**Hand-over after the visit to the water-main repair contractor**

The crews cut buried water mains in wet, muddy trenches where no electric supply is allowed. They want a self-crawling hydraulic pipe cutter: a carriage that is chained to the pipe and travels once round it while a toothed saw parts the wall. We expect to build 200 a year.

**Pipes.** DN200 to DN1000 (outside diameters 222 to 1048 mm), walls up to 18 mm with the lining. The saw must lift clear of every size, so that a cut can start anywhere. One lap of DN400 may take 25 minutes.

**Saw.** 55 rpm, 300 N m through a lap of 30 minutes, and 600 N m without damage when the blade is pinched. The crew must be able to run the saw with the travel off. If the carriage runs against something, nothing may break.

**Room and mass.** The trench gives 400 mm clear all round the pipe, and the pipe is dug free over 450 mm of its length. Two people lift the machine on: 50 kg at most, without chains.

**Safety.** With the oil shut off, the machine must stay where it is, also on the side of the pipe or under it.

**Surroundings.** Outdoors, -10 to 50 °C, and upside down once in each lap.

**What it must fit**
- Power pack: 30 L/min at 10 MPa, with relief valve and flow control. The hoses end in M22x1.5 couplings with a 24° cone.
- Blades in stock: 160 x 4 mm cold saw blades, bore 32, two holes for 8 mm pins on a 45 mm circle.
- Chain in stock: duplex roller chain 08B-2, ISO 606, cut to length for each pipe.

**Our shop.** We are a machine shop that builds pipe tools in small batches. We have no thread grinder, and our gear hob cuts only straight across.

# The design

**What the pipe and the saw ask for**

The blade is 80 mm in radius and has to sink 18 mm into pipes whose curvature differs fivefold, then lift clear of the smallest. At 300 N m its rim pulls with 300 / 0.08 = 3.75 kN. I also allow 3 kN that pushes the blade off the pipe. The carriage hangs upside down in each lap, so only the chains hold it on.

**Two chains outside two plates**

A single chain in the middle would be lighter, but the blade has to stand beside the carriage, 188 mm from its middle, and would twist it round one chain. I use two chains, 279 mm apart, outside a pair of side plates, with the gearbox between them.

The axles are 226 mm apart. Each of the four wheels has a 115 mm disc that rolls on the pipe and a 24-tooth sprocket for the chain. The sprocket's pitch radius is 48.7 mm and the disc's radius 57.5 mm, so a disc fixed to its sprocket would skid. Each disc therefore turns on its own bronze bush.

Each chain leaves the pipe under the rear sprocket, runs over an upper idler and forward round a tension idler, and comes back over the drive sprocket. At 4 kN a chain, each disc is pressed on with 4 kN x sin 53° / cos 42° = 4.3 kN on DN200, but only 4 kN x sin 17° / cos 11° = 1.2 kN on DN1000.

**Taking up the chain**

A turnbuckle in the chain would have to pass the sprockets. Instead, two Tr18x4 screws draw a bar with both front idlers along slots in the plates. With the blade up, 59 mm of slide is usable, and the doubled chain makes that 118 mm, well over one link. The screws are set to 27 N m with a torque wrench.

The feed adds 1.2 kN, so a tension idler carries 1.9 x 5.2 = 9.9 kN. Ball bearings for that load do not fit inside a 15-tooth sprocket. Two composite bushes on an 18 mm journal do, at 9,900 / (18 x 18) = 31 MPa of the 140 or so that they bear at well under 1 rpm. They are bought 12 mm long and cut to 9.

A 15 mm journal would be too thin. It would see 9.9 kN x 12.7 mm = 126 N m, or 400 MPa round its tapped hole, and in the fillet I estimate 700 MPa against a yield near 650 in bar this thick. On 18 mm that is 700 x (15 / 18)³ = 405 MPa. On a blocked carriage the clutch lets up to 320 / (2 x 0.0487) = 3.3 kN of feed into each chain, which makes that 405 x 7.3 / 5.2 = 570 MPa, below the yield by only an eighth, so the fillet must be worked out more closely before release. The upper idlers share the size. The screws of their stubs leave no room for a shoulder, so each idler runs against a ring pressed on its stub.

**One motor for saw and travel**

A second motor of the saw's size for the travel would weigh almost 6 kg and need its own hoses and valve. One orbital motor of 80 cm³ gives about 360 rpm and 110 N m from the pack. A four-start worm on a 26-tooth wheel, 6.5 to 1, brings the spindle to 55 rpm. On the relief valve it gives 110 x 6.5 x 0.83 = 590 N m.

The travel is taken from the spindle through 9 to 1 and 30 to 1. The drive axle turns at 55.4 / 270 = 0.205 rpm, and with 24 teeth of 12.7 mm the carriage crawls 62.5 mm/min. The price is that it cannot travel with the saw at rest.

The last worm has one start and a lead angle of 3.9°. At a friction coefficient of 0.1 the friction angle is 5.7°, so the carriage cannot drive it backwards.

**Letting go of the travel**

A lever on the lid slides a dog sleeve by 6 mm and couples the feed wheel to its shaft. A sprung pin holds either position.

I allow 1,200 N of feed a chain. That takes 2 x 1,200 N x 0.0487 m = 117 N m at the axle, and friction an estimated 85, against a rating of 240. With 300 N m at the saw, its rim pushes back with up to 3.75 kN, and the axle would need up to about 270. Behind the sleeve, sprung ramp teeth ride over at 24 to 27 N m. Through 30 to 1 at about 39% efficiency, that is 280 to 320 N m at the axle. Need and clutch both exceed that rating, which is for a travel wheel of phosphor bronze, so the wheel is made of the main wheel's stronger bronze. What rating this brings is still to be worked out, and until then I count on 240. If it stays below 320, the teeth must become coarser at the same lead angle, as the wheel is already wider than its worm can use. The last worm lies after this clutch, so the machine still holds while it slips.

**Setting the depth without moving a mesh**

A gearbox on a straight slide would change the distance between the last worm and its wheel. Mine swings about the drive axle, on axle covers that turn in bronze bushes in the plates. Over 34° the blade's lowest point goes from 47 mm above the wheels' line to 11 mm below it.

A Tr14x3 screw sets the swing, and two studs in curved slots clamp it. A stop at one of nine engraved ticks, DN150 to DN1000, ends the way down with the blade 18.5 to 20 mm deep (10 mm on DN150, which takes a 140 mm blade) and the gearbox floor at least 3 mm off the pipe.

**Shafts and plates**

The drive axle is 42CrMo4. The chain's 9.2 kN acts 68 mm outside the bearing's middle and the disc's 4.3 kN acts 43 mm outside it. If both bend it the same way, that is 810 N m, or 130 MPa in the 40 mm seat.

The spindle runs in two taper roller bearings, and in a needle bearing only 27 mm from the blade. At 600 N m each of the main wheel's two keys bears 17 kN on 3 x 45 mm, or 127 MPa in the bronze. Each 8 mm blade pin is sheared at 265 MPa and is hardened.

The plates are 8 mm of tempered 42CrMo4, because the gearbox and the discs leave 9.5 mm between them. Between the top bar and the upper idlers they are left whole: a small window there would save 50 g in all, but I estimate that its tip would come to about the yield.

**Making 200 a year**

Housing and lid are sand cast in aluminium A356. Cast iron would add an estimated 9 kg and break the mass limit. Sand casting asks for draft, for bosses that leave the sand, and for stock on machined faces.

The plates are laser-cut with their seats undersize, then bored in one set-up. Axles, sprockets and round covers are turned from bar or hollow bar and milled.

The worms are case-hardened 16MnCr5. Their flanks keep 0.08 mm for a gear shop to grind, as we have no thread grinder. The bronze wheels are hollowed to wrap their worms. Our hob cannot cut that, so the gaps are ball-milled on an indexer. The main wheel and the travel wheel are aluminium bronze CuAl10, the feed wheel is phosphor bronze.

Motor, elbows, blade, bearings, composite bushes, seals, disc springs and fasteners are bought.

**Oil and hoses**

The box holds 1.7 L of gear oil and has no breather, because it turns over on every lap. Lip seals with dust lips close spindle, axle and motor input. Two swivel elbows lead the hoses to the rear, over the rear axle. There are no cables.

A valve block comes with the machine, for pipes from DN500 up. It lies beside the trench, between the pack's hoses and two hoses of its own with the same couplings, and holds a relief valve and a gauge. On DN1000 the saw must stall below 165 N m, or 10 x 165 / 590 = 2.8 MPa, so the crew set the valve to 2.7 MPa. In the same way it is 3.2 on DN800, 4.1 on DN600 and 4.8 on DN500. A size in between takes the next larger pipe's setting.

**Putting it together**

1. The main wheel is laid in the housing's belly, and the main worm is screwed in over it.
2. The spindle goes in with its nose and lifts the wheel into mesh. Tooth marks seen through a side window give the shim.
3. The feed shaft follows from the front, the drive axle from the side, then motor and lid.
4. The far plate slides on, the bars go into it and the near plate slides over them, then come wheels, idlers, guard and blade.

The motor comes off without opening the oil space, as the main worm's rear bearing and seal are held by their own screwed ring. The pivots have grease nipples.

**Check against the brief**

- DN200 to DN1000, 18 mm wall: depth met, with 20 mm at both ends of the range and 18.5 mm on DN400, where the gearbox floor allows no more, so for the thickest walls the blade must be changed before its radius has worn by 0.5 mm; heavy cuts from DN500 up may take two laps, not the one asked for, and are to be tested.
- Saw lifts clear: met, by 6 mm on DN200, the tightest size.
- DN400 in 25 minutes: met, π x 441 / 62.5 = 22 minutes.
- 55 rpm: met, 55.4.
- 300 N m for 30 minutes: not met yet, as the travel may then exceed its rating of 240 N m by 30; to be tested once 320 is shown, as the clutch may slip only 10 N m above the need. I estimate that the box warms by 37 K. A DN1000 lap takes 53 minutes, so full torque would need a pause, and from DN500 up it is not met at all, as the saw must stall below 290 N m on DN500 and below 165 N m on DN1000.
- 600 N m pinched: met by calculation at keys (127 MPa, where the bronze yields at about 280) and pins (265 MPa of some 700 in shear); the worm teeth are still to be worked out, and the whole train is to be tested.
- Saw without travel: met by the dog sleeve, whose 6 mm of stroke frees dogs that mesh 4 mm deep.
- Blocked carriage: not met yet, as the ramp clutch slips above that rating, and the end of the plates' lock slot may yield before it slips; its setting is to be tested.
- 400 mm round the pipe: met, at most 330 mm with the blade up, hoses apart; their bends are to be tried in such a trench.
- 450 mm along the pipe: met, 394 mm.
- 50 kg: not shown yet, as an estimated 47 kg and 1.5 kg of oil leave only 1.5 kg, and the steel round the lock slots comes on top; to be weighed, and other pieces lightened if it is over.
- Stays put without oil: met at rest; to be tested under vibration.
- Outdoors, upside down: sealing is to be tested.
- -10 to 50 °C: not shown yet; the oil comes to about 50 + 37 = 87 °C, where NBR seals bear some 100, but its grade must still be chosen, and tried in the cold.
- Hoses, blades and chain: met, with M22x1.5 elbows for the 24° cone, a 32 mm seat with two 8 mm pins on 45 mm, and 08B-2 sprockets; the chain breaks at 31 kN and sees 7.3 at most.

**Weak spots to mend**

- On DN1000, a steady push-off above 2.4 kN x 230 / 303 = 1.8 kN would lift the blade-side discs, and under the pipe, where the weight pulls too, about 1.65 kN. That is less than the 3 kN I allow for, so heavy cuts on large pipes need a trial. Less oil won't help, as saw and travel slow down together. The valve block therefore makes the saw stall first, on DN1000 below 300 x 1.65 / 3 = 165 N m; a wall that asks for more takes two laps. This hangs on the crew setting the valve, and the trial must check the settings too. The second lap stays open: either the chains must be set tighter, on stronger idlers and plates, or the contractor must agree to it. The limit starts at DN500: there each disc is pressed on with 4 kN x sin 28° / cos 20° = 2.0 kN, and under the pipe the discs lift at 2 x 2.0 x 230 / 303, less 0.17 for the weight, or about 2.9 kN.
- The end of the plates' lock slot is estimated to come to about the yield. On a blocked carriage each chain may pull 7.3 kN instead of 5.2, which can take it past the yield. The screws' torque must not be exceeded. More steel must be left round the slot's end; how much is to be worked out, for the 7.3 kN.

The valve block and its hoses are bought and are not in the model that follows. Two changes are not in it either: coarser travel teeth, should 320 N m ask for them, and more steel round the lock slot's end. Both hold up its release, the travel's for the brief and the slot's because the plates keep the machine on the pipe.

design.py (build123d, millimetres) builds the pieces and their assembly, and ends with product, the parts list, where each made piece names the folder of its shop programs. Its other words: bodies: what moves as one, the first standing still; joins: how the copies of a body hold; joints: a tree, each at 0 in the pose drawn; after: joints that move first; stops: copies that meet at the end of a range; loops: pins that close a linkage; couples: gears, screws, belts and cables; followers: pushed along until they touch; rolls: how it runs on the floor; springs: their two ends; order: each copy with the way it comes from, and how far; show: about six seconds of the product at work; along: threaded on before the wire is fixed; pushed: stays until it is moved on; digs: goes into the ground; yearly: how many are made in a year; spec: the ratings, loads, sizes and flows of such a product; drives: what moves each axis; tools: tool points with their payload; tolerances: datums, sizes and fits that matter, by piece. Part 1 of 4:

FILE: design.py
"""Self-crawling hydraulic pipe cutter: one orbital motor drives the saw and, through a dog clutch, the travel."""
import math

from build123d import *


# ---------------------------------------------------------------- carriage
SIDES = (-1, 1)  # the blade side, the far side
WHEEL_D = 115
AXLE_Z = WHEEL_D / 2
WHEELBASE = 226
PLATE_IN, PLATE_T = 102, 8
PLATE_OUT = PLATE_IN + PLATE_T
TOP_BAR_AT, IDLER_AT = (-44.5, 246), (-129, 232)
TRUNNION_AT = (-181, 68)
PLATE_EDGE = [(28.5, 93, 28), (-34, 258, 12), (-146, 252, 21), (-161, 206, 40), (-258, 73, 30)]  # x, z, radius of each corner
PLATE_FOOT = [(-258, 27.5, 28), (-178, 34.5, 12), (-105, 88, 0), (-36, 20, 25), (0, 13, 80)]
WINDOWS = [[(-64, 186.5, 14), (-48.5, 143.5, 4), (-11, 158.5, 4), (-29, 202, 4)],
           [(-41, 133, 4), (-36, 101, 4), (9, 107, 4), (-6, 145.5, 4)],
           [(-146, 207, 6), (-219, 112, 4), (-183, 112, 4), (-163, 158, 80), (-134, 197, 8.5)]]
OPENING_R, OPENING_ARC_R, OPENING_TOP = 34, 105.5, 7.5  # the nose's way: half its width, its radius about the axle, and the swing that its end is centred on
LOCK_SLOT_W = 12.6
STOP_HEAD_D, STOP_HEAD_FLATS, STOP_HEAD_T, STOP_NECK, STOP_NECK_FLATS = 34, 20, 5.5, 16, 12.2  # the depth stop in the far lock slot
DEPTH_TICKS, TICK_OUT, TICK = (3.5, -3.5, -7.5, -10, -13, -15.5, -17.5, -19.5, -21), 16, (6, 1, 0.3)
BAR_THREAD, BAR_HOLE = 12, 12.2
FLANGE_NUT = (18, 12, 26, 1.8)  # DIN 6923 M12: across flats, height, flange, its edge
BAR_SPIGOT, BAR_SPIGOT_FLATS = 16, 13  # they keep the fixed bar square to the screws
BUSH_BORE, BUSH_D, BUSH_FLANGE_D, BUSH_FLANGE_T = 56, 62, 70, 1.5
GREASE_AT, GREASE_GROOVE_D, GREASE_GROOVE_W = 2, 57, 2  # from the flange's seat
PRESS, RUN, TIGHT = 0.06, 0.05, 0.012  # interference of a pressed bush, play of a journal, oversize of a bearing seat m5
EDGE_BREAK = 0.4  # the chamfer on cut edges of plates, housing and lid that a hand meets
STUB_FLANGE_D, STUB_FLANGE_T, STUB_PILOT, STUB_SCREW_R, STUB_SCREW_TURN = 42, 9, 14, 14, 60
TRUNNION_D, TRUNNION_PIN, TRUNNION_FLATS = 24, 14, 18
REAR_SEAT, REAR_TIP = 20, 15  # the two steps of the rear axle
STUB_NECK, STUB_RING_D = 18, 24  # the neck of an idler's stub carries a ring, as the screws leave no room for a shoulder

# ---------------------------------------------------------------- wheels and idlers, for duplex chain 08B-2 (ISO 606)
CHAIN_PITCH, SEAT_R, SEAT_ANGLE, ROW_PITCH, ROW_W = 12.7, 4.35, 128, 13.92, 7
TIP_W, TIP_TAPER = 4.2, 4.5
SPROCKET_OUT = 150
WHEEL_TEETH, WHEEL_TIP_D, WHEEL_NECK_D = 24, 103, 84
IDLER_TEETH, IDLER_TIP_D, IDLER_NECK_D = 15, 66, 46
DISC_IN, DISC_T = 112, 6
# Each disc turns on a bush on its sprocket's hub, because it rolls on the pipe at a larger radius than the sprocket does on the chain
WHEEL_IN, WHEEL_SHOULDER = 111.5, DISC_IN + PLATE_T + 0.2
RECESS_D, RECESS_FLOOR, HUB_D, HUB_OUT = 72, 134, 42, 148
PEG_R, PEG_TURN, PEG_D, PEG_DEPTH = 28, 67.5, 6, 8  # holes for a peg spanner
WHEEL_SEAT, WHEEL_SEAT_FILLET, WHEEL_SEAT_TO, WHEEL_RELIEF_D, WHEEL_WEB, WHEEL_CLAMP = 30, 1.5, 138.5, 38, 142, 145
IDLER_IN, IDLER_BEARING, IDLER_PLAY = 125, 127, 0.2
IDLER_BUSH = (18, 20, 9, 26, 1)  # composite: bore, outside, length, flange, wall
IDLER_BUSH_BEND = 0.5  # the radius under its flange, ISO 3547-1
SLIDE_FILLET = 1.5  # the roots of the tension idlers' journals, inside the bushes' bends
REAR_BUSH, REAR_STEP, REAR_END = (25, 28, 30), 137, 143  # composite: bore, outside, length
END_WASHER_D, END_WASHER_T, END_WASHER_BOSS = 31, 2.5, 23

# ---------------------------------------------------------------- tensioner, measured along its slot
ARM_SLOPE, ARM_Z, ARM_R = 10.5, 71.5, 26.5
SLOT_FROM, SLOT_TO, SLOT_PLAY, SLOT_CORNER_R = 68, 172.5, 0.4, 1
SLIDE_NECK, SLIDE_FLATS = 24, 19  # the flats run in the slot
SLIDE_AT, FIXED_AT = 157, 207
SCREW_Y = 78
BAR_D, BOSS_D, BOSS_FLATS, BOSS_FROM, BOSS_TO, BOSS_BLEND, BOSS_BEVEL = 25, 42, 33, 58, 97, 1.5, 3
TENSION_D, TENSION_PITCH = 18, 4  # Tr18x4, ISO 2904
HEAD_AT, HEAD_AF, HEAD_H, SHANK_L = 275, 27, 19, 13
WASHER_D, WASHER_T = 41, 4
COLLAR_AT, COLLAR_D, COLLAR_L = 100, 25, 13
COLLAR_THREAD, COLLAR_RELIEF, COLLAR_PIN_D, COLLAR_PIN_H = 12, 3, 3, 4.5  # the collar only keeps the screw from leaving its nut
NUT_D, NUT_L, SCREW_HOLE, WASHER_SEAT = 24, 26, 18.5, 20

# ---------------------------------------------------------------- gearbox: u along it, y across, w up, from the drive axle
TILT, DOWN, UP = 24, 22, 12
FRONT, REAR, HALF, TOP, CORNER_R = 51, -152, 84, 104, 20
FLOOR_FRONT, FLOOR_REAR, BELLY_CORNER_R = -69, -63.5, 45
FLOOR_ARCH = (-58, -36.5, 90)  # the floor rises over a small pipe's crown: u, w, radius
WALL, PARTING, DRAFT, BLEND, TOP_STOCK, NECK_STOCK = 6, 27, 1.2, 2.5, 5, 4.5
RIM_W, RIM_FRONT, RIM_REAR, RIM_HALF = 84, 29, -132, 66
SPINDLE_U, SPINDLE_W = -108, 8
WORM_Y, WORM_W = -18, 71
FEED_Y, FEED_W = 36, 56
BOSS_R, AXLE_BOSS_R, BOSS_FACE, BOSS_INNER = 44.5, 47.5, 89, 66
SCOOP_Y, SCOOP_FLOOR, SCOOP_TOP, SCOOP_R = 63.5, 47.5, 29.5, 14  # the front corners make room for the tips of the tension screws
SIDE_FACE, SIDE_TOP, SIDE_BOSS_BLEND = 96, 54, 3.5
SIDE_FOOT = 27  # the side boss ends blunt beside the nose's flange
BELLY_R, BELLY_AT, BELLY_FROM = 54.5, (SPINDLE_U, SPINDLE_W - 0.5), -46
NECK_FACE, NECK_FRONT, NECK_HALF, NECK_TOP = -180, -153, 45, 115
CAP_FACE, CAP_BOSS_R, CAP_BOSS_NEAR, CAP_BOSS_INNER, CAP_BOSS_BLEND = 59, 41, 32, 40.5, 4
WEB_FROM, WEB_TO, WEB_BOSS_FROM, WEB_BOSS_R = -48, -40, -62, 31
WEB_EDGE = [(-16, FLOOR_FRONT, 0), (-16, 20, 0), (0, 46, 0), (0, RIM_W + 9, 0)]  # y, w; the travel wheel waits beside it while the feed shaft goes in
SHELF_T, SHELF_TO = 8, 12  # it leads the main worm's thrust from the web to the walls
FEED_BOSS_FACE, FEED_BOSS_R = -130, 24
LOCK_U, LOCK_W, LOCK_BOSS_R, LOCK_COLLAR_D, LOCK_THREAD, LOCK_DEPTH = -141, 87, 11.5, 20, 12, 19
PIVOT_U, PIVOT_W, PIVOT_D, PIVOT_FACE, PIVOT_DEPTH, PIVOT_SPOT = -168, 92, 16, -73, 15, 29
PORT_W, PORT_D, PORT_RING = WORM_W, 18, (22, 2)  # the window on the main worm
FILL_U, FILL_W, FILL_THREAD = -43, 51, 16  # behind a window of the far plate
COVER_T, SPIGOT, COUNTERBORE_D, COUNTERBORE_DEPTH = 11.5, 7, 11, 6.5
COVER_SCREW_R, CAP_SCREW_R, CAP_SCREW_TURN, SIDE_SCREW_R = 36.5, 31, 40, 28
AXLE_COVER_D, SPINDLE_CAP_D, FRONT_CAP_D = 94, 86, 76
AXLE_SPIGOT, AXLE_SCREW_R, AXLE_SCREW_COUNT = 10, 39.5, 8
NIPPLE_TURN, NIPPLE_Z, NIPPLE_SPOT, GREASE_WAY_R, GREASE_WAY_D = 15, 5.5, (9, 1), 24, 3.3  # the pivots' grease ways
ADAPTER_FACE, ADAPTER_FLANGE_T, ADAPTER_FLAT, ADAPTER_HUB, ADAPTER_SCREW_R, ADAPTER_SCREW_COUNT = -164.5, 4, 37, (60, 6), 35.5, 8
RING_CORD, RING_GROOVE_W, RING_GROOVE_H = 2, 2.7, 1.55  # O-rings on spigots
GASKET_T, LID_T = 0.5, 12.5
LID_TOP = TOP + GASKET_T + LID_T
LID_FRONT, LID_REAR, LID_POCKET, LID_PARTING = 49.5, -151.5, 5, 6
LID_SCREWS = [(38, 0)] + [(u, side * 72.5) for u in (35, -52) for side in SIDES] + [(-141, y) for y in (-60, 12, 60)]
DATA_PLATE, DATA_PLATE_AT, LABEL_T = (102, 73), (-80, -26.5), 0.5
LABEL_BREAK = 0.2  # the chamfer round the data plate
SHIFT_PLATE_R, SHIFT_PLATE_W, SHIFT_PLATE_SPAN = 102, 10, (-12, 8)

# taper roller bearings: bore, outside, width, inner ring, outer ring, roller, rollers, raceway angle
TAPER = {"30202": (15, 35, 11.75, 11, 10, 4.7, 14, 13), "30204": (20, 47, 15.25, 14, 12, 6.3, 14, 13), "30205": (25, 52, 16.25, 15, 13, 6.3, 16, 14),
         "32006": (30, 55, 17, 17, 13, 5.9, 19, 16), "32007": (35, 62, 18, 18, 14, 6.2, 20, 16), "32908": (40, 62, 15, 15, 12, 5, 26, 11)}
# A cage stands proud of its cup's back, so what bears there is open to this diameter and depth: Da and Ca of the bearing tables
CAGE_ROOM = {"30202": (30, 3), "30204": (40, 3), "30205": (44, 3), "32006": (48, 3), "32007": (54, 4), "32908": (56, 3)}
# Each shim is ground to the gap gauged at assembly, from 0.6 to 1.4. Those at the nose and the near axle cover centre the two wheels under their worms
# within 0.05; the others then set 0.03 to 0.08 of end play
SHIM, SHIM_SHEET = 1, 1.5
SHIMS = {name: (CAGE_ROOM[size][0], TAPER[size][1] - 0.4) for name, size in (("Cover shim", "32908"), ("Spindle cap shim", "32006"), ("Cap shim", "30204"))}
CUP_Y, AXLE_CUP_Y = BOSS_FACE - SPIGOT, BOSS_FACE - AXLE_SPIGOT  # the backs of the cups on spindle and axle, where the shims bear
CONE_Y, NEAR_CONE_Y = CUP_Y - TAPER["32006"][2], TAPER["32007"][2] - CUP_Y
AXLE_CONE_Y = AXLE_CUP_Y - TAPER["32908"][2]
WORM_CUPS, FEED_CUPS = (ADAPTER_FACE + SPIGOT, -46), (-140, CAP_FACE - SPIGOT)

# worm sets: normal module, starts, teeth, the worm's pitch diameter, centres, worm length, the wheel's width and outside diameter, hand
MAIN = dict(module=3, starts=4, teeth=26, d=45, centres=WORM_W - SPINDLE_W, length=42, width=30, rim=88, hand=1)
FEED = dict(module=2.5, starts=2, teeth=18, d=49, centres=FEED_W - SPINDLE_W, length=30, width=16, rim=53, hand=-1)
TRAVEL = dict(module=2.5, starts=1, teeth=30, d=36.5, centres=FEED_W, length=38, width=24, rim=82, hand=1)
PRESSURE_ANGLE, BACKLASH, ROOT_DEPTH = 20, 0.06, 1.3  # in modules: backlash on the worm and again on the wheel, and the wheel's round root
# The worms' flanks keep 0.08 of stock through hardening, and a gear shop then thread grinds them true to their seats; as made here they still have that stock
MAIN_BORE, MAIN_HUB_D, MAIN_HUB = 35, 54, 25.5  # a wheel's bore, its hub and half its length
TRAVEL_BORE, TRAVEL_HUB_D, TRAVEL_HUB = 44, 60, 18
AXLE_BODY_D, CONE_FILLET = 50, 0.6
KEYS = {8: (7, 4, 3.3), 10: (8, 5, 3.3), 12: (8, 5, 3.3)}  # DIN 6885 by width: height, depth in the shaft, depth in the hub

# ---------------------------------------------------------------- travel clutch
LEVER_U, LEVER_L, LEVER_SWING, LEVER_SHAFT_D = -82, 78, 11.5, 14
PAD_H, LEVER_BOSS_D, PAD_W, LUG_D, LUG_H = 3, 29, 18, 7, 9
LEVER_W0, LEVER_H, LEVER_HUB_D, LEVER_EYE_D, LEVER_STEP = LID_TOP + PAD_H + 0.3, 15, 22, 21, 2
LEVER_PIN_H, BARREL_SEAT, BARREL_L, INDEX_D, INDEX_LIFT, INDEX_DEPTH = 6, 13, 22, 6, 5, 4
SPRING_D, SPRING_WIRE, SPRING_L, SPRING_FREE, SPRING_COILS = 8.4, 0.8, 20, 28, 9
CRANK_R, CRANK_D, CRANK_W, CRANK_T, DOWEL, DOWEL_HOLE = 15, 44, 84.5, 10, (8, 28), 7.97
LEVER_BUSH_D, LEVER_BUSH_HEAD = 20, 26
DOGS, DOG_D, DOG_BORE = 4, 42, 32
# face teeth: degrees wide at half depth, slope of the flanks, height, room over the tips
DOG = dict(span=16, slope=18, height=4.5, room=0.5)  # wheel to sleeve: narrow, to drop in, and sloped, to let go under load
CLAW = dict(span=44, slope=0, height=11.5, room=6.5)  # sleeve to hub: they slide, and stay in mesh
RAMP = dict(span=44.8, slope=60, height=1.5, room=0.2)  # hub to overload ring: they ride over at 24 to 27 N m, which is 280 to 320 N m at the axle
SLEEVE_D, SLEEVE_L, SLEEVE_BORE, SLEEVE_GROOVE_D, SLEEVE_GROOVE_W = 44, 22.5, 22, 29, 8.3
CLUTCH_HUB_T, OVERLOAD_T, OVERLOAD_RIM, OVERLOAD_PIN, OVERLOAD_SLOT = 7, 11, (46, 3), (5, 40), (7.2, 5.2)
DISC_SPRING, DISC_SPRING_L, DISC_SPRING_FREE, DISC_SPRINGS = (45, 22.4, 1.25), 2.05, 2.85, 5  # DIN 2093 C, in series: 1620 N as fitted
FEED_WHEEL_BORE, FEED_WHEEL_BEVEL = 18, 1.5
CLUTCH_STROKE = 2 * CRANK_R * math.sin(math.radians(LEVER_SWING))
DOG_ROOT = SPINDLE_U + FEED["width"] / 2
SLEEVE_AT = DOG_ROOT + DOG["height"] + DOG["room"]
CLUTCH_HUB_AT = SLEEVE_AT + SLEEVE_L + CLAW["height"] + CLAW["room"]
OVERLOAD_AT = CLUTCH_HUB_AT + CLUTCH_HUB_T + RAMP["height"] + RAMP["room"]

# ---------------------------------------------------------------- depth screw, measured from its trunnion
DEPTH_D, DEPTH_PITCH, DEPTH_Y = 14, 3, -84  # Tr14x3, ISO 2904
DEPTH_NUT_D, DEPTH_NUT_FLATS, THRUST_D, THRUST_T, DEPTH_PIN_D, DEPTH_FOOT_THREAD = 28, 24, 22, 3, 10, 8
DEPTH_THREAD_FROM, DEPTH_HEAD_AT, DEPTH_HEAD_H, DEPTH_HEAD_AF = 62, 211, 24, 19

# ---------------------------------------------------------------- spindle end, guard and motor
BLADE_D, BLADE_T, BLADE_TEETH, BLADE_BORE, BLADE_Y = 160, 4, 32, 32, -186
BLADE_SPACER_D, BLADE_SPACER_T, BLADE_FLANGE_D, BLADE_FLANGE_T, SPINDLE_END, SPINDLE_THREAD = 50, 6, 52, 12, -234, 20
SQUARE_AF, SQUARE_L = 13, 7  # a spanner holds the spindle here while its nut is tightened to 120 N m
SPINDLE_HEAD_D, SPINDLE_HEAD_T, RACE_RELIEF, SPACER_LIP = 58, 8.5, (36, 1.6), (54, 1.5)
DRIVE_PIN, DRIVE_PIN_CIRCLE, BLADE_PIN_HOLE = (8, 12), 45, 8.5  # the pin holes 2/8/45 of cold saw blades with a 32 bore
SPINDLE_D, NOSE_D, NOSE_END, NOSE_FLANGE_D, SIDE_COVER_T = 40, 61, -176.5, 86, 5
NEEDLE, NEEDLE_SEAT, NEEDLE_AT, NOSE_SEAL_AT = (SPINDLE_D, 47, 16), 46.98, 151, 168  # HK4016 in a seat 47 N6; it runs in the oil, behind the seal
NOSE_WAIST_D, NOSE_CONE, SPINDLE_RELIEF_D, SPINDLE_COLLAR_L = 48, (112, 120), 38, 6  # the waist rises in the plate's opening
GUARD_R, GUARD_T, GUARD_W, GUARD_SPAN = 90, 2, 32, (30, 113)  # degrees from the floor's direction, as drawn
BRACKET_T, BRACKET_SPAN, BRACKET_SEAT, BRACKET_SEAT_L, GUARD_WELD = 8, (45, 88), 59, 5, 3
BRACKET_RING_D, BRACKET_EARS, BRACKET_SLIT, GUARD_SCREW_R = 74, (50, 16), 2, 43.5
ARROW_SPAN, ARROW_W = (52, 91), 12
MOTOR_D, MOTOR_L, MOTOR_BODY_D, MOTOR_FLANGE, MOTOR_FLANGE_T = 90, 137, 65, 88, 13
MOTOR_PILOT, MOTOR_PILOT_L, MOTOR_BOLT_CIRCLE, MOTOR_SHAFT_D, MOTOR_SHAFT_L = 80, 7, 103, 25, 44  # flange ISO 3019-2 80 B4
MOTOR_PORTS, MOTOR_PORT_FACE = (-42, -70), 45.5
PORT_THREAD = 20.955  # G1/2, ISO 228
ELBOW_TURN = 55  # the hoses leave to the rear, over the rear axle

COARSE = {4: 0.7, 5: 0.8, 6: 1, 8: 1.25, 10: 1.5, 12: 1.75, 20: 2.5}
SHARP = 0
FOOT, HEAD = (Align.CENTER, Align.CENTER, Align.MIN), (Align.CENTER, Align.CENTER, Align.MAX)


# ================================================================ helpers
def polar(radius, angle, centre=(0, 0)):
    return centre[0] + radius * math.cos(math.radians(angle)), centre[1] + radius * math.sin(math.radians(angle))


def circle_of(radius, count=4, start=45, centre=(0, 0)):
    return [polar(radius, start + 360 * k / count, centre) for k in range(count)]


def on_arm(along, across=0):
    return polar(across, 90 - ARM_SLOPE, polar(along, -ARM_SLOPE, (0, ARM_Z)))


def about_axle(radius, angle):
    """A place on the side plate, at an angle up from the rear."""
    return polar(radius, 180 - angle, (0, AXLE_Z))


SPINDLE_RADIUS, SPINDLE_ANGLE = math.hypot(SPINDLE_U, SPINDLE_W), TILT + math.degrees(math.atan2(SPINDLE_W, -SPINDLE_U))
LOCK_RADIUS, LOCK_ANGLE = math.hypot(LOCK_U, LOCK_W), TILT + math.degrees(math.atan2(LOCK_W, -LOCK_U))
PIVOT_RADIUS, PIVOT_ANGLE = math.hypot(PIVOT_U, PIVOT_W), TILT + math.degrees(math.atan2(PIVOT_W, -PIVOT_U))
STOP_ANGLE = LOCK_ANGLE - DOWN - 2 * math.degrees(math.asin((STOP_HEAD_D + LOCK_COLLAR_D) / 4 / LOCK_RADIUS))  # set for the deepest cut


def nut_height(swing=0):
    """From the trunnion to the depth nut, with the gearbox raised by this angle."""
    return math.dist(about_axle(PIVOT_RADIUS, PIVOT_ANGLE + swing), TRUNNION_AT)


def steps(start, *runs):
    """Corners (radius, z, chamfer) of a stepped round face. A run is (diameter, where it ends) or (diameter, end, chamfer)."""
    corners = []
    for k, (d, end, *edge) in enumerate(runs):
        sharp = [0 <= n < len(runs) and runs[n][2:] == (SHARP,) for n in (k - 1, k + 1)]
        corners += [(d / 2, z, 0 if bare else edge[0] if edge else 0.5) for z, bare in zip((start, end), sharp)]
        start = end
    return corners


def centre_hole(z, way, d=4):
    """A 60 degree centre in the end at z, which opens toward way."""
    return [(0, z - way * d / 2 / math.tan(math.radians(30)), 0), (d / 2, z, 0)][::way]


def tapped_end(z, way, d=8, depth=16):
    core, drilled = d - COARSE[d], depth + 2 * COARSE[d]
    return [(0, z - way * (drilled + 0.3 * core), 0), (core / 2, z - way * drilled, 0), (core / 2, z - way * depth, 0), (d / 2, z - way * depth, 0), (d / 2, z, 0)][::way]


def profile(outside, inside=()):
    """The half section of a turned piece as (radius, z), with its outer corners chamfered."""
    inside = list(inside)
    if not inside or inside[0][1] != outside[0][1]:
        inside.insert(0, (0, outside[0][1], 0))
    if inside[-1][1] != outside[-1][1]:
        inside.append((0, outside[-1][1], 0))
    corners, points = outside + inside[::-1], []
    corners = [c for c, before in zip(corners, corners[-1:] + corners) if c[:2] != before[:2]]
    for before, (r, z, edge), after in zip(corners[-1:] + corners, corners, corners[1:] + corners[:1]):
        a, b = Vector(before[0] - r, before[1] - z), Vector(after[0] - r, after[1] - z)
        if edge and r > 0 and abs(a.dot(b)) < 1e-9 and a.cross(b).Z < 0:
            edge = min(edge, round(0.3 * min(a.length, b.length) + 0.6 * (edge > 0.5), 1))
            points += [(r + v.X * edge / v.length, z + v.Y * edge / v.length) for v in (a, b)][:2 if edge else 1]
        else:
            points.append((r, z))
    return points


def half_section(points):
    with BuildSketch(Plane.XZ) as section:
        Polygon(*points, align=None)
    return section.sketch


def turned(points):
    with BuildPart() as piece:
        revolve(half_section(points), Axis.Z)
    return piece.part


def fillet_roots(shaft, roots):
    """Rounds the roots of a turned piece's shoulders: (diameter, z, radius)."""
    for d, z, radius in roots:
        fillet([e for e in shaft.edges().filter_by(GeomType.CIRCLE) if math.dist((e.radius, e.arc_center.Z), (d / 2, z)) < 1e-3], radius)


def rims(piece, *planes):
    """The outlines of the faces that lie in these planes."""
    return ShapeList(face.outer_wire() for plane in planes for face in piece.faces().filter_by(plane) if plane.contains(face.center(), 1e-3))


def ring(bore, outside, length, edge=0.5):
    return profile(steps(0, (outside, length, edge)), steps(0, (bore, length, edge)))


def rounded(corners):
    """An outline through corners (x, y, radius)."""
    with BuildSketch() as outline:
        Polygon(*[c[:2] for c in corners], align=None)
        for x, y, radius in corners:
            if radius:
                fillet(outline.vertices().sort_by_distance((x, y, 0))[0], radius)
    face = outline.sketch.face()
    return face if face.normal_at().Z > 0 else -face


def tap(d, depth, pitch=None):
    """A blind tapped hole at each of the current locations."""
    pitch = pitch or COARSE[d]
    Cylinder(d / 2, depth, align=HEAD, mode=Mode.SUBTRACT)
    Cylinder((d - pitch) / 2, depth + 1.6 * pitch, align=HEAD, mode=Mode.SUBTRACT)


def countersink(d, depth):
    """The seat of an ISO 10642 screw."""
    Cylinder(0.55 * d, depth, align=HEAD, mode=Mode.SUBTRACT)
    Cone(0.55 * d, 1.12 * d, 0.57 * d, align=HEAD, mode=Mode.SUBTRACT)


def counterbore(depth, d=6.6, head=COUNTERBORE_D, sunk=COUNTERBORE_DEPTH):
    Cylinder(d / 2, depth, align=HEAD, mode=Mode.SUBTRACT)
    Cylinder(head / 2, sunk, align=HEAD, mode=Mode.SUBTRACT)


def key_floor(seat, width):
    return seat / 2 - KEYS[width][1]


def key_plane(seat, width, z, length, side=1):
    """The floor of a keyway on the +x or the -x side of a shaft."""
    return Plane((side * key_floor(seat, width), 0, z), x_dir=(0, 0, 1), z_dir=(side, 0, 0))


def shaft_keyway(seat, width, z, length, side=1):
    with BuildSketch(key_plane(seat, width, z, length, side)) as slot:
        SlotOverall(length, width)
    extrude(slot.sketch, amount=width, mode=Mode.SUBTRACT)


def keyway_top(bore, width):
    return bore / 2 + KEYS[width][2]


def hub_keyway(bore, width, start, end):
    with Locations((0, 0, start)):
        Box(keyway_top(bore, width), width, end - start, align=(Align.MIN, Align.CENTER, Align.MIN), mode=Mode.SUBTRACT)


def cross_hole(d, z, length=60):
    with Locations((0, 0, z)):
        Cylinder(d / 2, length, rotation=(0, 90, 0), mode=Mode.SUBTRACT)


def hexagon(across, z=0):
    with BuildSketch(Plane.XY.offset(z)) as section:
        RegularPolygon(across / 2, 6, major_radius=False)
    return section.sketch


def helical_grooves(groove, start, end, middle):
    """One turn of the groove at each pitch from start to end. It crosses the +x side at middle."""
    lead, pitch, floor, mouth = groove["lead"], groove["pitch"], groove["floor"] / 2, groove["mouth"] / 2
    mouth += math.copysign(0.3, mouth - floor)
    wide = groove["tip"] / 2 + abs(mouth - floor) * math.tan(math.radians(groove["angle"] / 2))
    with BuildPart() as turn:
        with BuildLine() as path:
            Helix(lead, lead, floor, lefthand=groove["hand"] < 0)
        sweep(half_section([(floor, -groove["tip"] / 2), (mouth, -wide), (mouth, wide), (floor, groove["tip"] / 2)]), path.line, is_frenet=True)
    first, last = math.floor((start - middle - lead - wide) / pitch) + 1, math.floor((end - middle + wide) / pitch)
    return [Pos(0, 0, middle + k * pitch) * turn.part for k in range(first, last + 1)]


def threaded(points, groove, middle):
    """A turned length with the groove cut right through it."""
    heights = [z for _, z in points]
    with BuildPart() as length:
        revolve(half_section(points), Axis.Z)
        add(helical_grooves(groove, min(heights), max(heights), middle), mode=Mode.SUBTRACT)
    return length.part


def trapezoid(d, pitch, inside=False):
    """The groove of a trapezoidal thread, ISO 2904, with 0.1 of play on each flank."""
    floor, mouth = (d + 0.5, d - pitch) if inside else (d - pitch - 0.5, d)
    return dict(lead=pitch, pitch=pitch, floor=floor, mouth=mouth, angle=30, hand=1, tip=round(0.366 * pitch - 0.134 + 0.1, 2))


def run_out(groove):
    """The diameter, just past a thread's root, that its ends are chamfered to, so that no turn ends in a feather edge."""
    return groove["floor"] + math.copysign(0.3, groove["floor"] - groove["mouth"])


def thread_blank(groove, start, end):
    """Corners of the face that a trapezoidal thread is cut in, with both chamfers."""
    crest, root = groove["mouth"] / 2, run_out(groove) / 2
    return [(root, start, 0), (crest, start + abs(crest - root), 0), (crest, end - abs(crest - root), 0), (root, end, 0)]


def lead_angle(pair):
    return math.asin(pair["starts"] * pair["module"] / pair["d"])


def axial_module(pair):
    return pair["module"] / math.cos(lead_angle(pair))


def flank_angle(pair):
    """The pressure angle in the wheel's middle plane."""
    return math.atan(math.tan(math.radians(PRESSURE_ANGLE)) / math.cos(lead_angle(pair)))


def worm_groove(pair):
    m, pitch = pair["module"], round(math.pi * axial_module(pair), 3)
    tip = pitch / 2 + m * (BACKLASH - 2.5 * math.tan(flank_angle(pair)))
    return dict(lead=pitch * pair["starts"], pitch=pitch, floor=pair["d"] - 2.5 * m, mouth=pair["d"] + 2 * m, angle=round(2 * math.degrees(flank_angle(pair)), 1), hand=pair["hand"], tip=round(tip, 2))


def worm_run(pair, middle):
    """The worm's blank, as a run for steps()."""
    return worm_groove(pair)["mouth"], middle + pair["length"] / 2, 1


def worm(pair, middle):
    return threaded(profile(steps(middle - pair["length"] / 2, worm_run(pair, middle))), worm_groove(pair), middle)


def throat_radius(pair):
    """The wheel's rim is hollowed to this radius about the worm's axis."""
    return pair["d"] / 2 - pair["module"]


def generating_thread(pair):
    """One flank of the worm as (radius, half width), thickened by the backlash and lengthened by a round tip."""
    m, angle = pair["module"], flank_angle(pair)
    half = math.pi * axial_module(pair) / 4 + m * (BACKLASH / 2 - ROOT_DEPTH * math.tan(angle))
    tip = half * math.cos(angle) / (1 - math.sin(angle))
    arc = [polar(tip, (90 - math.degrees(angle)) * k / 60, (pair["d"] / 2 + ROOT_DEPTH * m - tip, 0)) for k in range(61)]
    return arc + [polar(k * m / 30, 180 - math.degrees(angle), arc[-1]) for k in range(1, 85)]


def gap_section(pair, z, count=8):
    """A worm wheel's gap on +x, at z from the middle plane, from tip to tip: what the worm's thread sweeps there as the two turn together."""
    pitch_r, advance = axial_module(pair) * pair["teeth"] / 2, pair["hand"] * axial_module(pair) * pair["starts"] / 2
    rack = [(pair["centres"] - math.sqrt(r * r - z * z), side * half + advance * math.asin(z / r)) for r, half in generating_thread(pair) for side in SIDES]
    root = min(x for x, _ in rack)

    def flank(radius, side):
        reach = max(side * y / pitch_r + abs(math.acos(x / radius) - math.sqrt(radius ** 2 - x * x) / pitch_r) for x, y in rack if x <= radius)
        return polar(radius, side * math.degrees(reach))

    return [flank(root + (pair["rim"] / 2 + 0.15 - root) * (k / count) ** 2, math.copysign(1, k)) for k in range(-count, count + 1)]


def worm_wheel_teeth(pair, middle):
    """Hollows the throat and cuts the gaps, which wrap the worm and touch it along a line. A tooth lies on +x at middle."""
    with BuildPart(mode=Mode.PRIVATE) as gap:
        for z in [(pair["width"] + 0.4) * k / 6 for k in range(-3, 4)]:
            points = [Vector(at) for at in gap_section(pair, z)]
            with BuildSketch(Plane.XY.offset(z)):
                with BuildLine():
                    add(Edge.make_spline(points, parameters=list(range(len(points)))))
                    Polyline(points[0], 0.55 * (points[0] + points[-1]), points[-1])
                make_face()
        loft()
    with Locations((0, 0, middle)):
        Torus(pair["centres"], throat_radius(pair), mode=Mode.SUBTRACT)
        with PolarLocations(0, pair["teeth"], 180 / pair["teeth"]):
            add(gap.part, mode=Mode.SUBTRACT)


def sprocket_rows(tip_d, neck_d):
    """The blank of two rows of teeth, tapered to their tips."""
    corners, shoulder, taper = [], tip_d / 2 - TIP_TAPER, (ROW_W - TIP_W) / 2
    for end in (SPROCKET_OUT - ROW_PITCH, SPROCKET_OUT):
        start = end - ROW_W
        corners += [(neck_d / 2, start, 0), (shoulder, start, 0), (tip_d / 2, start + taper, 0), (tip_d / 2, end - taper, 0), (shoulder, end, 0), (neck_d / 2, end, 0)]
    return corners[:-1]


def chain_radius(teeth):
    return CHAIN_PITCH / 2 / math.sin(math.pi / teeth)


def roller_gap(teeth):
    """One gap on +x: the flank's outer end, the end of the seat, and the seat's bottom."""
    seat = polar(SEAT_R, 180 - SEAT_ANGLE / 2, (chain_radius(teeth), 0))
    return polar(5.5, 90 - SEAT_ANGLE / 2, seat), seat, (chain_radius(teeth) - SEAT_R, 0)


def roller_gaps(teeth):
    tip, seat, bottom = roller_gap(teeth)
    with BuildSketch() as gap:
        with BuildLine():
            ThreePointArc(seat, bottom, (seat[0], -seat[1]))
            Polyline(seat, tip, (tip[0] + 3, 0), (tip[0], -tip[1]), (seat[0], -seat[1]))
        make_face()
    with BuildSketch(Plane.XY.offset(SPROCKET_OUT)) as gaps:
        with PolarLocations(0, teeth, 180 / teeth):
            add(gap.sketch)
    return gaps.sketch


def sector(radius, start, end):
    return rounded([(0, 0, 0), *[(*polar(radius, angle), 0) for angle in (start, (start + end) / 2, end)]])


def dog_gap(kind, height):
    """The wedge between two face teeth at this height over their root: half its angle, and how far its point lies from the axis."""
    half = 180 / DOGS - kind["span"] / 2
    return half, ((kind["height"] + kind["room"]) / 2 - height) * math.tan(math.radians(kind["slope"])) / math.sin(math.radians(half))


def face_teeth(kind, root, way, first=0):
    """Cuts the gaps of a rim that stands on z = root, toward way; the first tooth lies at this angle."""
    (half, low), (_, high) = dog_gap(kind, 0), dog_gap(kind, kind["height"])
    rise = Vector(high - low, 0, way * kind["height"])
    gap = extrude(Pos(low, 0, root) * sector(DOG_D, -half, half), amount=rise.length, dir=rise.normalized(), mode=Mode.PRIVATE)
    with PolarLocations(0, DOGS, first + 180 / DOGS):
        add(gap, mode=Mode.SUBTRACT)


def ring_groove(d, start, way=1):
    """Two runs of a spigot: a land, then the groove of its O-ring."""
    return (d - RUN, start), (d - 2 * RING_GROOVE_H, start + way * RING_GROOVE_W, SHARP)


# ================================================================ frame
STUB_SCREWS = circle_of(STUB_SCREW_R, 4, STUB_SCREW_TURN, IDLER_AT)
PLATE_SEATS = [((0, AXLE_Z), BUSH_D), ((-WHEELBASE, AXLE_Z), REAR_SEAT), (TRUNNION_AT, TRUNNION_PIN), (IDLER_AT, STUB_PILOT)]
TICK_ANGLES = [STOP_ANGLE + DOWN + swing for swing in DEPTH_TICKS]


def double_d(d, across):
    with BuildSketch() as hole:
        Circle(d / 2)
        Rectangle(across, d + 1, mode=Mode.INTERSECT)
    return hole.sketch


def slide_slot():
    """Its ends have the shape of the slide bar's neck, which stops there without wedging."""
    with BuildSketch() as slot:
        SlotCenterToCenter(SLOT_TO - SLOT_FROM, SLIDE_NECK + SLOT_PLAY)
        Rectangle(2 * SLOT_TO, SLIDE_FLATS + SLOT_PLAY, mode=Mode.INTERSECT)
        fillet(slot.vertices(), SLOT_CORNER_R)
    return slot.sketch


def lock_slot():
    """The lock stud meets its upper end when the blade is up, and the depth stop its lower end."""
    top, foot = LOCK_ANGLE + UP + math.degrees((LOCK_THREAD - LOCK_SLOT_W) / 2 / LOCK_RADIUS), STOP_ANGLE - math.degrees((STOP_NECK - LOCK_SLOT_W) / 2 / LOCK_RADIUS)
    with BuildSketch() as slot:
        SlotArc(CenterArc((0, AXLE_Z), LOCK_RADIUS, 180 - top, top - foot), LOCK_SLOT_W)
    return slot.sketch


def plate_outline():
    """The laser-cut shape: the arch over the pipe, the slotted arm, the windows and the lock slot."""
    with BuildSketch() as plate:
        add(rounded([(*on_arm(FIXED_AT + 1 + ARM_R, ARM_R), ARM_R - 0.5), (*on_arm(24, ARM_R), PLATE_EDGE[0][2]), *PLATE_EDGE[1:], *PLATE_FOOT,
                     (*on_arm(FIXED_AT + 1 + ARM_R, -ARM_R + 3), ARM_R - 3)]))
        SlotArc(CenterArc((0, AXLE_Z), OPENING_ARC_R, 180 - (SPINDLE_ANGLE + OPENING_TOP), 55), 2 * OPENING_R, mode=Mode.SUBTRACT)
        fillet([v for v in plate.vertices() if v.Y < 65 and abs(abs(math.hypot(v.X, v.Y - AXLE_Z) - OPENING_ARC_R) - OPENING_R) < 1e-3], 6)
        add(lock_slot(), mode=Mode.SUBTRACT)
        add(Pos(*on_arm(FIXED_AT)) * Rot(0, 0, -ARM_SLOPE) * double_d(BAR_SPIGOT + 0.3, BAR_SPIGOT_FLATS + 0.3), mode=Mode.SUBTRACT)
        add(Pos(*on_arm((SLOT_FROM + SLOT_TO) / 2)) * Rot(0, 0, -ARM_SLOPE) * slide_slot(), mode=Mode.SUBTRACT)
        for window in WINDOWS:
            add(rounded(window), mode=Mode.SUBTRACT)
    return plate.sketch


def open_rims(face):
    """The outline, windows and slots of a plate's face; the fixed bar's hole, the smallest, lies under its nut."""
    return face.wires().sort_by(SortBy.LENGTH)[1:]


def plate_blank():
    with BuildPart() as plate:
        extrude(plate_outline(), amount=PLATE_T)
        chamfer([edge for face in plate.faces().filter_by(Plane.XY) for edge in open_rims(face).edges()], EDGE_BREAK)
    return plate.part


def make_side_plate():
    with BuildPart() as plate:
        add(plate_blank())
        for at, d in PLATE_SEATS + [(TOP_BAR_AT, BAR_HOLE)] + [(at, 5) for at in STUB_SCREWS]:
            with Locations(at):
                Hole(d / 2)
        with BuildSketch():
            with Locations(*[Pos(*about_axle(LOCK_RADIUS + TICK_OUT, angle)) * Rot(0, 0, -angle) for angle in TICK_ANGLES]):
                SlotOverall(*TICK[:2])
        extrude(amount=TICK[2], mode=Mode.SUBTRACT)
    return plate.part


PIVOT_BUSH = profile(steps(-BUSH_FLANGE_T, (BUSH_FLANGE_D, 0), (BUSH_D + PRESS, PLATE_T)),
                     steps(-BUSH_FLANGE_T, (BUSH_BORE, GREASE_AT - GREASE_GROOVE_W / 2), (GREASE_GROOVE_D, GREASE_AT + GREASE_GROOVE_W / 2, SHARP), (BUSH_BORE, PLATE_T)))


def make_pivot_bush():
    return turned(PIVOT_BUSH)


def both_ends(half, end):
    """The profile of a bar that is the same at both ends."""
    return profile([(r, -z, edge) for r, z, edge in half[:0:-1]] + half[1:], end(-half[-1][1], -1) + end(half[-1][1], 1))


BAR_END = PLATE_OUT + FLANGE_NUT[1]  # the chains run past the nuts, with the clips of their joints outboard
BAR_STUD = (BAR_THREAD, BAR_END, 1.2)
TOP_BAR = both_ends(steps(0, (16, PLATE_IN - 10)) + steps(PLATE_IN - 6, (22, PLATE_IN), BAR_STUD), centre_hole)
BOSSED = steps(0, (BAR_D, BOSS_FROM - BOSS_BLEND)) + [(BAR_D / 2 + BOSS_BLEND, BOSS_FROM, 0)] + steps(BOSS_FROM, (BOSS_D, BOSS_TO, BOSS_BEVEL))
FIXED_BAR = both_ends(BOSSED + steps(BOSS_TO, (BAR_D, PLATE_IN), (BAR_SPIGOT, PLATE_OUT - 3.8), (BAR_THREAD - 2.4, PLATE_OUT - 0.8), BAR_STUD), centre_hole)
JOURNAL_D, JOURNAL_FROM, JOURNAL_TO = IDLER_BUSH[0] - 0.03, IDLER_BEARING - IDLER_PLAY, IDLER_BEARING + 2 * IDLER_BUSH[2] + IDLER_PLAY  # f7
SLIDE_SHOULDER = PLATE_IN - 0.4
SLIDE_BAR = both_ends(BOSSED + steps(BOSS_TO, (BAR_D, SLIDE_SHOULDER), (SLIDE_NECK, JOURNAL_FROM, 0.2), (JOURNAL_D, JOURNAL_TO)), tapped_end)
SLIDE_FILLETS = [(JOURNAL_D, side * JOURNAL_FROM, SLIDE_FILLET) for side in SIDES]
REAR_AXLE = both_ends(steps(0, (25, PLATE_IN), (REAR_SEAT - 0.02, REAR_STEP), (REAR_TIP, REAR_END - 0.8)), tapped_end)
TRUNNION_BAR = both_ends(steps(0, (TRUNNION_D, PLATE_IN - 0.2), (TRUNNION_PIN - RUN, PLATE_OUT - 0.2)), centre_hole)
TRUNNION_FLAT_L = THRUST_D + 2


def make_top_bar():
    return turned(TOP_BAR)


def make_rear_axle():
    return turned(REAR_AXLE)


def flats(across, start, end, turn=0):
    """Two flats square to x, or turned from there about z."""
    with Locations((0, 0, (start + end) / 2)), PolarLocations(across / 2 + 10, 2, turn):
        Box(20, 60, end - start, mode=Mode.SUBTRACT)


def tension_bar(points):
    with BuildPart() as bar:
        revolve(half_section(points), Axis.Z)
        flats(BOSS_FLATS, -PLATE_IN, PLATE_IN)
        for side in SIDES:
            cross_hole(SCREW_HOLE, side * SCREW_Y)
    return bar.part


def make_fixed_bar():
    with BuildPart() as bar:
        add(tension_bar(FIXED_BAR))
        for side in SIDES:
            flats(BAR_SPIGOT_FLATS, *sorted((side * PLATE_IN, side * PLATE_OUT)))
    return bar.part


def make_slide_bar():
    with BuildPart() as bar:
        add(tension_bar(SLIDE_BAR))
        fillet_roots(bar, SLIDE_FILLETS)
        for side in SIDES:
            flats(SLIDE_FLATS, *sorted((side * SLIDE_SHOULDER, side * JOURNAL_TO)), 90)
        bore([Pos(-BOSS_FLATS / 2, 0, side * SCREW_Y) * Rot(0, -90, 0) for side in SIDES], NUT_D, NUT_L)  # the screws pull the nuts onto the floors of these seats
    return bar.part


def make_trunnion_bar():
    with BuildPart() as bar:
        revolve(half_section(TRUNNION_BAR), Axis.Z)
        flats(TRUNNION_FLATS, DEPTH_Y - TRUNNION_FLAT_L / 2, DEPTH_Y + TRUNNION_FLAT_L / 2)
        cross_hole(DEPTH_PIN_D, DEPTH_Y)
    return bar.part


STUB_FACE, STUB_HEAD_D, STUB_HEAD_DEPTH = PLATE_OUT + STUB_FLANGE_T, 9.5, 5.2
IDLER_STUB = profile(steps(PLATE_IN - 1, (STUB_PILOT - RUN, PLATE_OUT), (STUB_FLANGE_D, STUB_FACE), (STUB_NECK + PRESS, JOURNAL_FROM), (JOURNAL_D, JOURNAL_TO)), tapped_end(JOURNAL_TO, 1))
STUB_RING = ring(STUB_NECK, STUB_RING_D, JOURNAL_FROM - STUB_FACE, 0.3)


def make_idler_stub():
    with BuildPart() as stub:
        revolve(half_section(IDLER_STUB), Axis.Z)
        with Locations(*[(*at, STUB_FACE) for at in circle_of(STUB_SCREW_R)]):
            counterbore(STUB_FLANGE_T, 5.5, STUB_HEAD_D, STUB_HEAD_DEPTH)
    return stub.part


def make_stub_ring():
    """The upper idler's inner bush runs against it."""
    return turned(STUB_RING)


# ================================================================ wheels and idlers
IDLER_WEB = IDLER_BEARING + IDLER_BUSH[4], IDLER_BEARING + 2 * IDLER_BUSH[2] - IDLER_BUSH[4]  # the faces that the bushes' flanges seat on
IDLER = profile(steps(IDLER_IN, (IDLER_NECK_D, IDLER_IN))[:1] + sprocket_rows(IDLER_TIP_D, IDLER_NECK_D),
                steps(IDLER_IN, (IDLER_BUSH[3] + 2, IDLER_WEB[0]), (IDLER_BUSH[1], IDLER_WEB[1], 1), (END_WASHER_D + 1, SPROCKET_OUT)))
WHEEL_RIM = steps(WHEEL_IN, (BUSH_BORE - 2 * RUN, WHEEL_SHOULDER), (WHEEL_NECK_D, WHEEL_SHOULDER))[:3] + sprocket_rows(WHEEL_TIP_D, WHEEL_NECK_D)
WHEEL_MOUTH = (END_WASHER_D + 1, HUB_OUT), (RECESS_D, SPROCKET_OUT)
DRIVE_WHEEL = profile(WHEEL_RIM, steps(WHEEL_IN, (WHEEL_SEAT, WHEEL_SEAT_TO, WHEEL_SEAT_FILLET), (WHEEL_RELIEF_D, WHEEL_WEB - 0.5, SHARP), (WHEEL_SEAT - 1, WHEEL_WEB),
                                       (END_WASHER_BOSS + 0.5, WHEEL_CLAMP), *WHEEL_MOUTH))
REAR_WHEEL = profile(WHEEL_RIM, steps(WHEEL_IN, (REAR_BUSH[1], WHEEL_WEB), (REAR_BUSH[0] + 0.6, WHEEL_CLAMP, 0.2), *WHEEL_MOUTH))
RUNNING_DISC = profile(steps(0, (WHEEL_D, DISC_T, 0.8), (WHEEL_NECK_D, PLATE_T)), steps(0, (BUSH_D, PLATE_T)))
PEG_HOLES = circle_of(PEG_R, 2, PEG_TURN)
WHEEL_KEY = (WHEEL_SEAT, 8, 126.5, 25)
END_WASHER = profile(steps(-END_WASHER_T, (END_WASHER_BOSS, 0), (END_WASHER_D, END_WASHER_T)), steps(-END_WASHER_T, (8.5, END_WASHER_T, 0.3)))
WHEEL_SPACER = profile(steps(PLATE_OUT, (REAR_BUSH[0] - 0.03, REAR_END, 0.3)), steps(PLATE_OUT, (REAR_SEAT + 0.02, REAR_STEP + 1, 0.3), (REAR_TIP + 0.2, REAR_END, 0.3)))


def make_idler():
    with BuildPart() as idler:
        revolve(half_section(IDLER), Axis.Z)
        extrude(roller_gaps(IDLER_TEETH), amount=-(ROW_PITCH + ROW_W + 1), mode=Mode.SUBTRACT)
    return idler.part


def wheel(points, keyed):
    with BuildPart() as piece:
        revolve(half_section(points), Axis.Z)
        with BuildSketch(Plane.XY.offset(RECESS_FLOOR)):
            Circle(RECESS_D / 2)
            Circle(HUB_D / 2, mode=Mode.SUBTRACT)
        extrude(amount=HUB_OUT - RECESS_FLOOR, mode=Mode.SUBTRACT)
        extrude(roller_gaps(WHEEL_TEETH), amount=-(ROW_PITCH + ROW_W + 1), mode=Mode.SUBTRACT)
        bore([(*at, RECESS_FLOOR) for at in PEG_HOLES], PEG_D, PEG_DEPTH)
        if keyed:
            hub_keyway(*WHEEL_KEY[:2], WHEEL_IN, WHEEL_SEAT_TO)
    return piece.part


def make_drive_wheel():
    return wheel(DRIVE_WHEEL, True)


def make_rear_wheel():
    return wheel(REAR_WHEEL, False)


def make_running_disc():
    return turned(RUNNING_DISC)


def make_end_washer():
    return turned(END_WASHER)


def make_wheel_spacer():
    """It clamps the side plate to the rear axle, and is the rear wheel's journal."""
    return turned(WHEEL_SPACER)


# ================================================================ tensioner
TENSION_THREAD, TENSION_NUT_THREAD = trapezoid(TENSION_D, TENSION_PITCH), trapezoid(TENSION_D, TENSION_PITCH, True)
TENSION_FROM, TENSION_TO = COLLAR_AT + COLLAR_L, HEAD_AT - SHANK_L - 1.5 * TENSION_PITCH
HEAD_CORNERS = round(HEAD_AF / math.cos(math.radians(30)) - 0.4, 1)

COLLAR_PIN = COLLAR_AT + COLLAR_PIN_H
TENSION_CORE, TENSION_BLANK = steps(TENSION_FROM, (run_out(TENSION_THREAD), TENSION_TO, SHARP)), thread_blank(TENSION_THREAD, TENSION_FROM, TENSION_TO)


def tension_screw(middle):
    # the thread ends in a relief
    return profile(steps(COLLAR_AT, (COLLAR_THREAD, TENSION_FROM - COLLAR_RELIEF, 1.2), (COLLAR_THREAD - 2.4, TENSION_FROM)) + middle
                   + steps(TENSION_TO, (run_out(TENSION_THREAD), HEAD_AT - SHANK_L), (TENSION_D - 0.2, HEAD_AT - WASHER_T), (WASHER_SEAT + PRESS, HEAD_AT), (HEAD_CORNERS, HEAD_AT + HEAD_H, 1.5)),
                   centre_hole(COLLAR_AT, -1))


NUT_AT = SLIDE_AT - BOSS_FLATS / 2
TENSION_NUT = profile(steps(0, (NUT_D + PRESS, NUT_L)), thread_blank(TENSION_NUT_THREAD, 0, NUT_L))
SCREW_COLLAR = profile(steps(0, (COLLAR_D, COLLAR_L, 1)), steps(0, (COLLAR_THREAD, COLLAR_L, SHARP)))
TENSION_WASHER = profile(steps(0, (WASHER_D, WASHER_T, 1)), steps(0, (WASHER_SEAT, WASHER_T)))


def hexagon_flats(across, start, end):
    with BuildSketch(Plane.XY.offset(start)) as waste:
        Circle(across)
        RegularPolygon(across / 2, 6, major_radius=False, mode=Mode.SUBTRACT)
    extrude(waste.sketch, amount=end - start, mode=Mode.SUBTRACT)


def make_tension_screw():
    with BuildPart() as screw:
        revolve(half_section(tension_screw(TENSION_CORE)), Axis.Z)
        hexagon_flats(HEAD_AF, HEAD_AT, HEAD_AT + HEAD_H)
        cross_hole(COLLAR_PIN_D, COLLAR_PIN)
        add(threaded(profile(TENSION_BLANK), TENSION_THREAD, NUT_AT))
    return screw.part


def make_tension_nut():
    return threaded(TENSION_NUT, TENSION_NUT_THREAD, TENSION_PITCH / 2)


def make_screw_collar():
    with BuildPart() as collar:
        revolve(half_section(SCREW_COLLAR), Axis.Z)
        cross_hole(COLLAR_PIN_D, COLLAR_PIN_H)
    return collar.part


def make_tension_washer():
    return turned(TENSION_WASHER)


# ================================================================ housing
def side_plane(y):
    """Sketches on it lie in (u, w); it looks toward the blade."""
    return Plane((0, y, 0), x_dir=(1, 0, 0), z_dir=(0, -1, 0))


def end_plane(u):
    """Sketches on it lie in (y, w); it looks forward."""
    return Plane((u, 0, 0), x_dir=(0, 1, 0), z_dir=(1, 0, 0))


def drawn(outline, to, start=PARTING):
    """An outline in (u, w) that narrows by the draft from start to y = to."""
    with BuildPart() as body:
        face = side_plane(start) * outline
        extrude(face if to < start else -face, amount=abs(to - start), taper=DRAFT)
    return body.part


def disc(radius, at):
    with BuildSketch() as outline:
        with Locations(at):
            Circle(radius)
    return outline.sketch.face()


def block(u0, w0, u1, w1):
    return rounded([(u0, w0, 0), (u1, w0, 0), (u1, w1, 0), (u0, w1, 0)])


def box_outline(inset, top):
    return rounded([(FRONT - inset, top, 0), (REAR + inset, top, 0), (REAR + inset, FLOOR_REAR + inset, BELLY_CORNER_R - inset),
                    (FLOOR_ARCH[0], FLOOR_ARCH[1] + inset, FLOOR_ARCH[2] + inset), (FRONT - inset, FLOOR_FRONT + inset, FRONT - inset)])


def box_body(inset, top):
    """The gearbox's outside, or with the wall as inset its inside."""
    with BuildPart() as body:
        for side in SIDES:
            add(drawn(box_outline(inset, top), side * (HALF - inset)))
        fillet([e for e in body.edges() if abs(e.center().Y) > HALF - inset - 0.01 and e.center().Z < top - 4], CORNER_R - inset)
    return body.part


def side_boss_outline(grow=0):
    with BuildSketch() as outline:
        with Locations((SPINDLE_U, (SPINDLE_W + SIDE_TOP) / 2)):
            SlotCenterToCenter(SIDE_TOP - SPINDLE_W, 2 * (BOSS_R + grow), rotation=90)
    return outline.sketch.face()


def cast_boss(radius, height, root):
    """A round boss with draft that blends into the wall at z = 0, and runs on below it where the wall falls away."""
    lean, sunk = math.tan(math.radians(DRAFT)), -0.1
    with BuildPart() as boss:
        with BuildSketch(Plane.XZ):
            with BuildLine():
                blend = RadiusArc((radius + BLEND, sunk), (radius, sunk + BLEND), BLEND)
                Polyline(blend @ 1, (radius - lean * (height - BLEND), height), (0, height), (0, -root), (radius + BLEND + lean * root, -root), blend @ 0)
            make_face()
        revolve(axis=Axis.Z)
    return boss.part


def front_boss_outline(grow=0):
    """Widest on the parting, so that it leaves the sand."""
    lean, radius, near = math.radians(3), CAP_BOSS_R + grow, CAP_BOSS_NEAR + grow
    rise = math.sqrt((radius / math.cos(lean) + (FEED_Y - PARTING) * math.tan(lean)) ** 2 - (near * math.tan(lean)) ** 2)
    over = math.degrees(math.atan(near * math.tan(lean) / rise))
    with BuildSketch() as outline:
        with BuildLine():
            oval = Pos(PARTING, FEED_W) * Edge.make_ellipse(near, rise, start_angle=90 - over, end_angle=270 + over)
            arc = CenterArc((FEED_Y, FEED_W), radius, math.degrees(lean) - 90, 180 - 2 * math.degrees(lean))
            add(oval)
            Line(oval @ 1, arc @ 0)
            Line(arc @ 1, oval @ 0)
        make_face()
    return outline.sketch


def blended_boss(outline, height, blend):
    """A boss that blends into the wall at z = 0, and runs on behind it where the corner falls away."""
    with BuildPart() as boss:
        extrude(outline(0), amount=height)
        extrude(outline(blend + 0.3), amount=-CORNER_R)
        fillet(boss.faces().filter_by(Axis.Z).sort_by(Axis.Z)[1].inner_wires()[0].edges(), blend)
    return boss.part


def scoop(side, grow=0):
    """What the tip of a tension screw sweeps in a front corner as the gearbox swings."""
    low, high, floor = TILT - ARM_SLOPE - DOWN, TILT - ARM_SLOPE + UP, SCOOP_FLOOR - grow

    def corner(turn, along, across):
        return (*polar(across, turn + 90, polar(along, turn)), 0)

    outline = rounded([corner(high, 2 * FRONT, SCOOP_TOP + grow), corner(high, floor, SCOOP_TOP + grow), (*polar(floor / math.cos(math.radians(high - low) / 2), (high + low) / 2), floor),
                       corner(low, floor, -SCOOP_TOP), corner(low, 2 * FRONT, -SCOOP_TOP)])
    with BuildPart() as room:
        add(drawn(outline, side * (SCOOP_Y - grow), side * SIDE_FACE))
        fillet(room.faces().sort_by(Axis.Y)[-(side < 0)].edges().sort_by(Axis.Z)[-1], SCOOP_R + grow)
    return room.part


def housing_outside(stock=0):
    """The casting's outer body, with stock on lid joint and neck, and this much on the bosses."""
    with BuildPart() as body:
        with Locations(*facing(-1, HALF, [(0, 0)]), *facing(1, HALF, [(0, 0)])):
            add(cast_boss(AXLE_BOSS_R - 0.4, BOSS_FACE - HALF + stock, CORNER_R))
        add(side_plane(0.1 - HALF) * blended_boss(lambda grow: side_boss_outline(grow - 0.5), SIDE_BOSS_BLEND + 1, SIDE_BOSS_BLEND))
        add(Compound([drawn(box_outline(0.7, TOP), side * SIDE_FACE) for side in SIDES]), mode=Mode.INTERSECT)
        add(box_body(0, TOP + TOP_STOCK))
        add(drawn(block(NECK_FACE - NECK_STOCK, WORM_W - NECK_HALF - 1, REAR + 5, NECK_TOP + 1), WORM_Y - NECK_HALF))
        add(drawn(disc(BELLY_R, BELLY_AT), BELLY_FROM))
        add(drawn(block(NECK_FACE - NECK_STOCK + 2, PIVOT_W - 17, REAR + 8, TOP + 1.5), PIVOT_FACE - 1.5, WORM_Y - NECK_HALF + 2))
        with Locations(*facing(1, HALF, [(SPINDLE_U, SPINDLE_W)])):
            add(cast_boss(BOSS_R - 0.4, BOSS_FACE - HALF + stock, HALF - PARTING))
        with Locations(*facing(1, HALF, [(FILL_U, FILL_W)])):
            add(cast_boss(14, BOSS_FACE - HALF + stock, 2))
        for side in SIDES:
            add(drawn(disc(LOCK_BOSS_R + 1.3, (LOCK_U, LOCK_W)), side * (SIDE_FACE + stock), side * PARTING))
        add(drawn(side_boss_outline(0.6), -SIDE_FACE - stock, BELLY_FROM + 2))
        add(end_plane(FRONT - 1) * blended_boss(front_boss_outline, CAP_FACE + 1.5 * stock - FRONT + 1, CAP_BOSS_BLEND))
        add([scoop(side) for side in SIDES], mode=Mode.SUBTRACT)
    return body.part
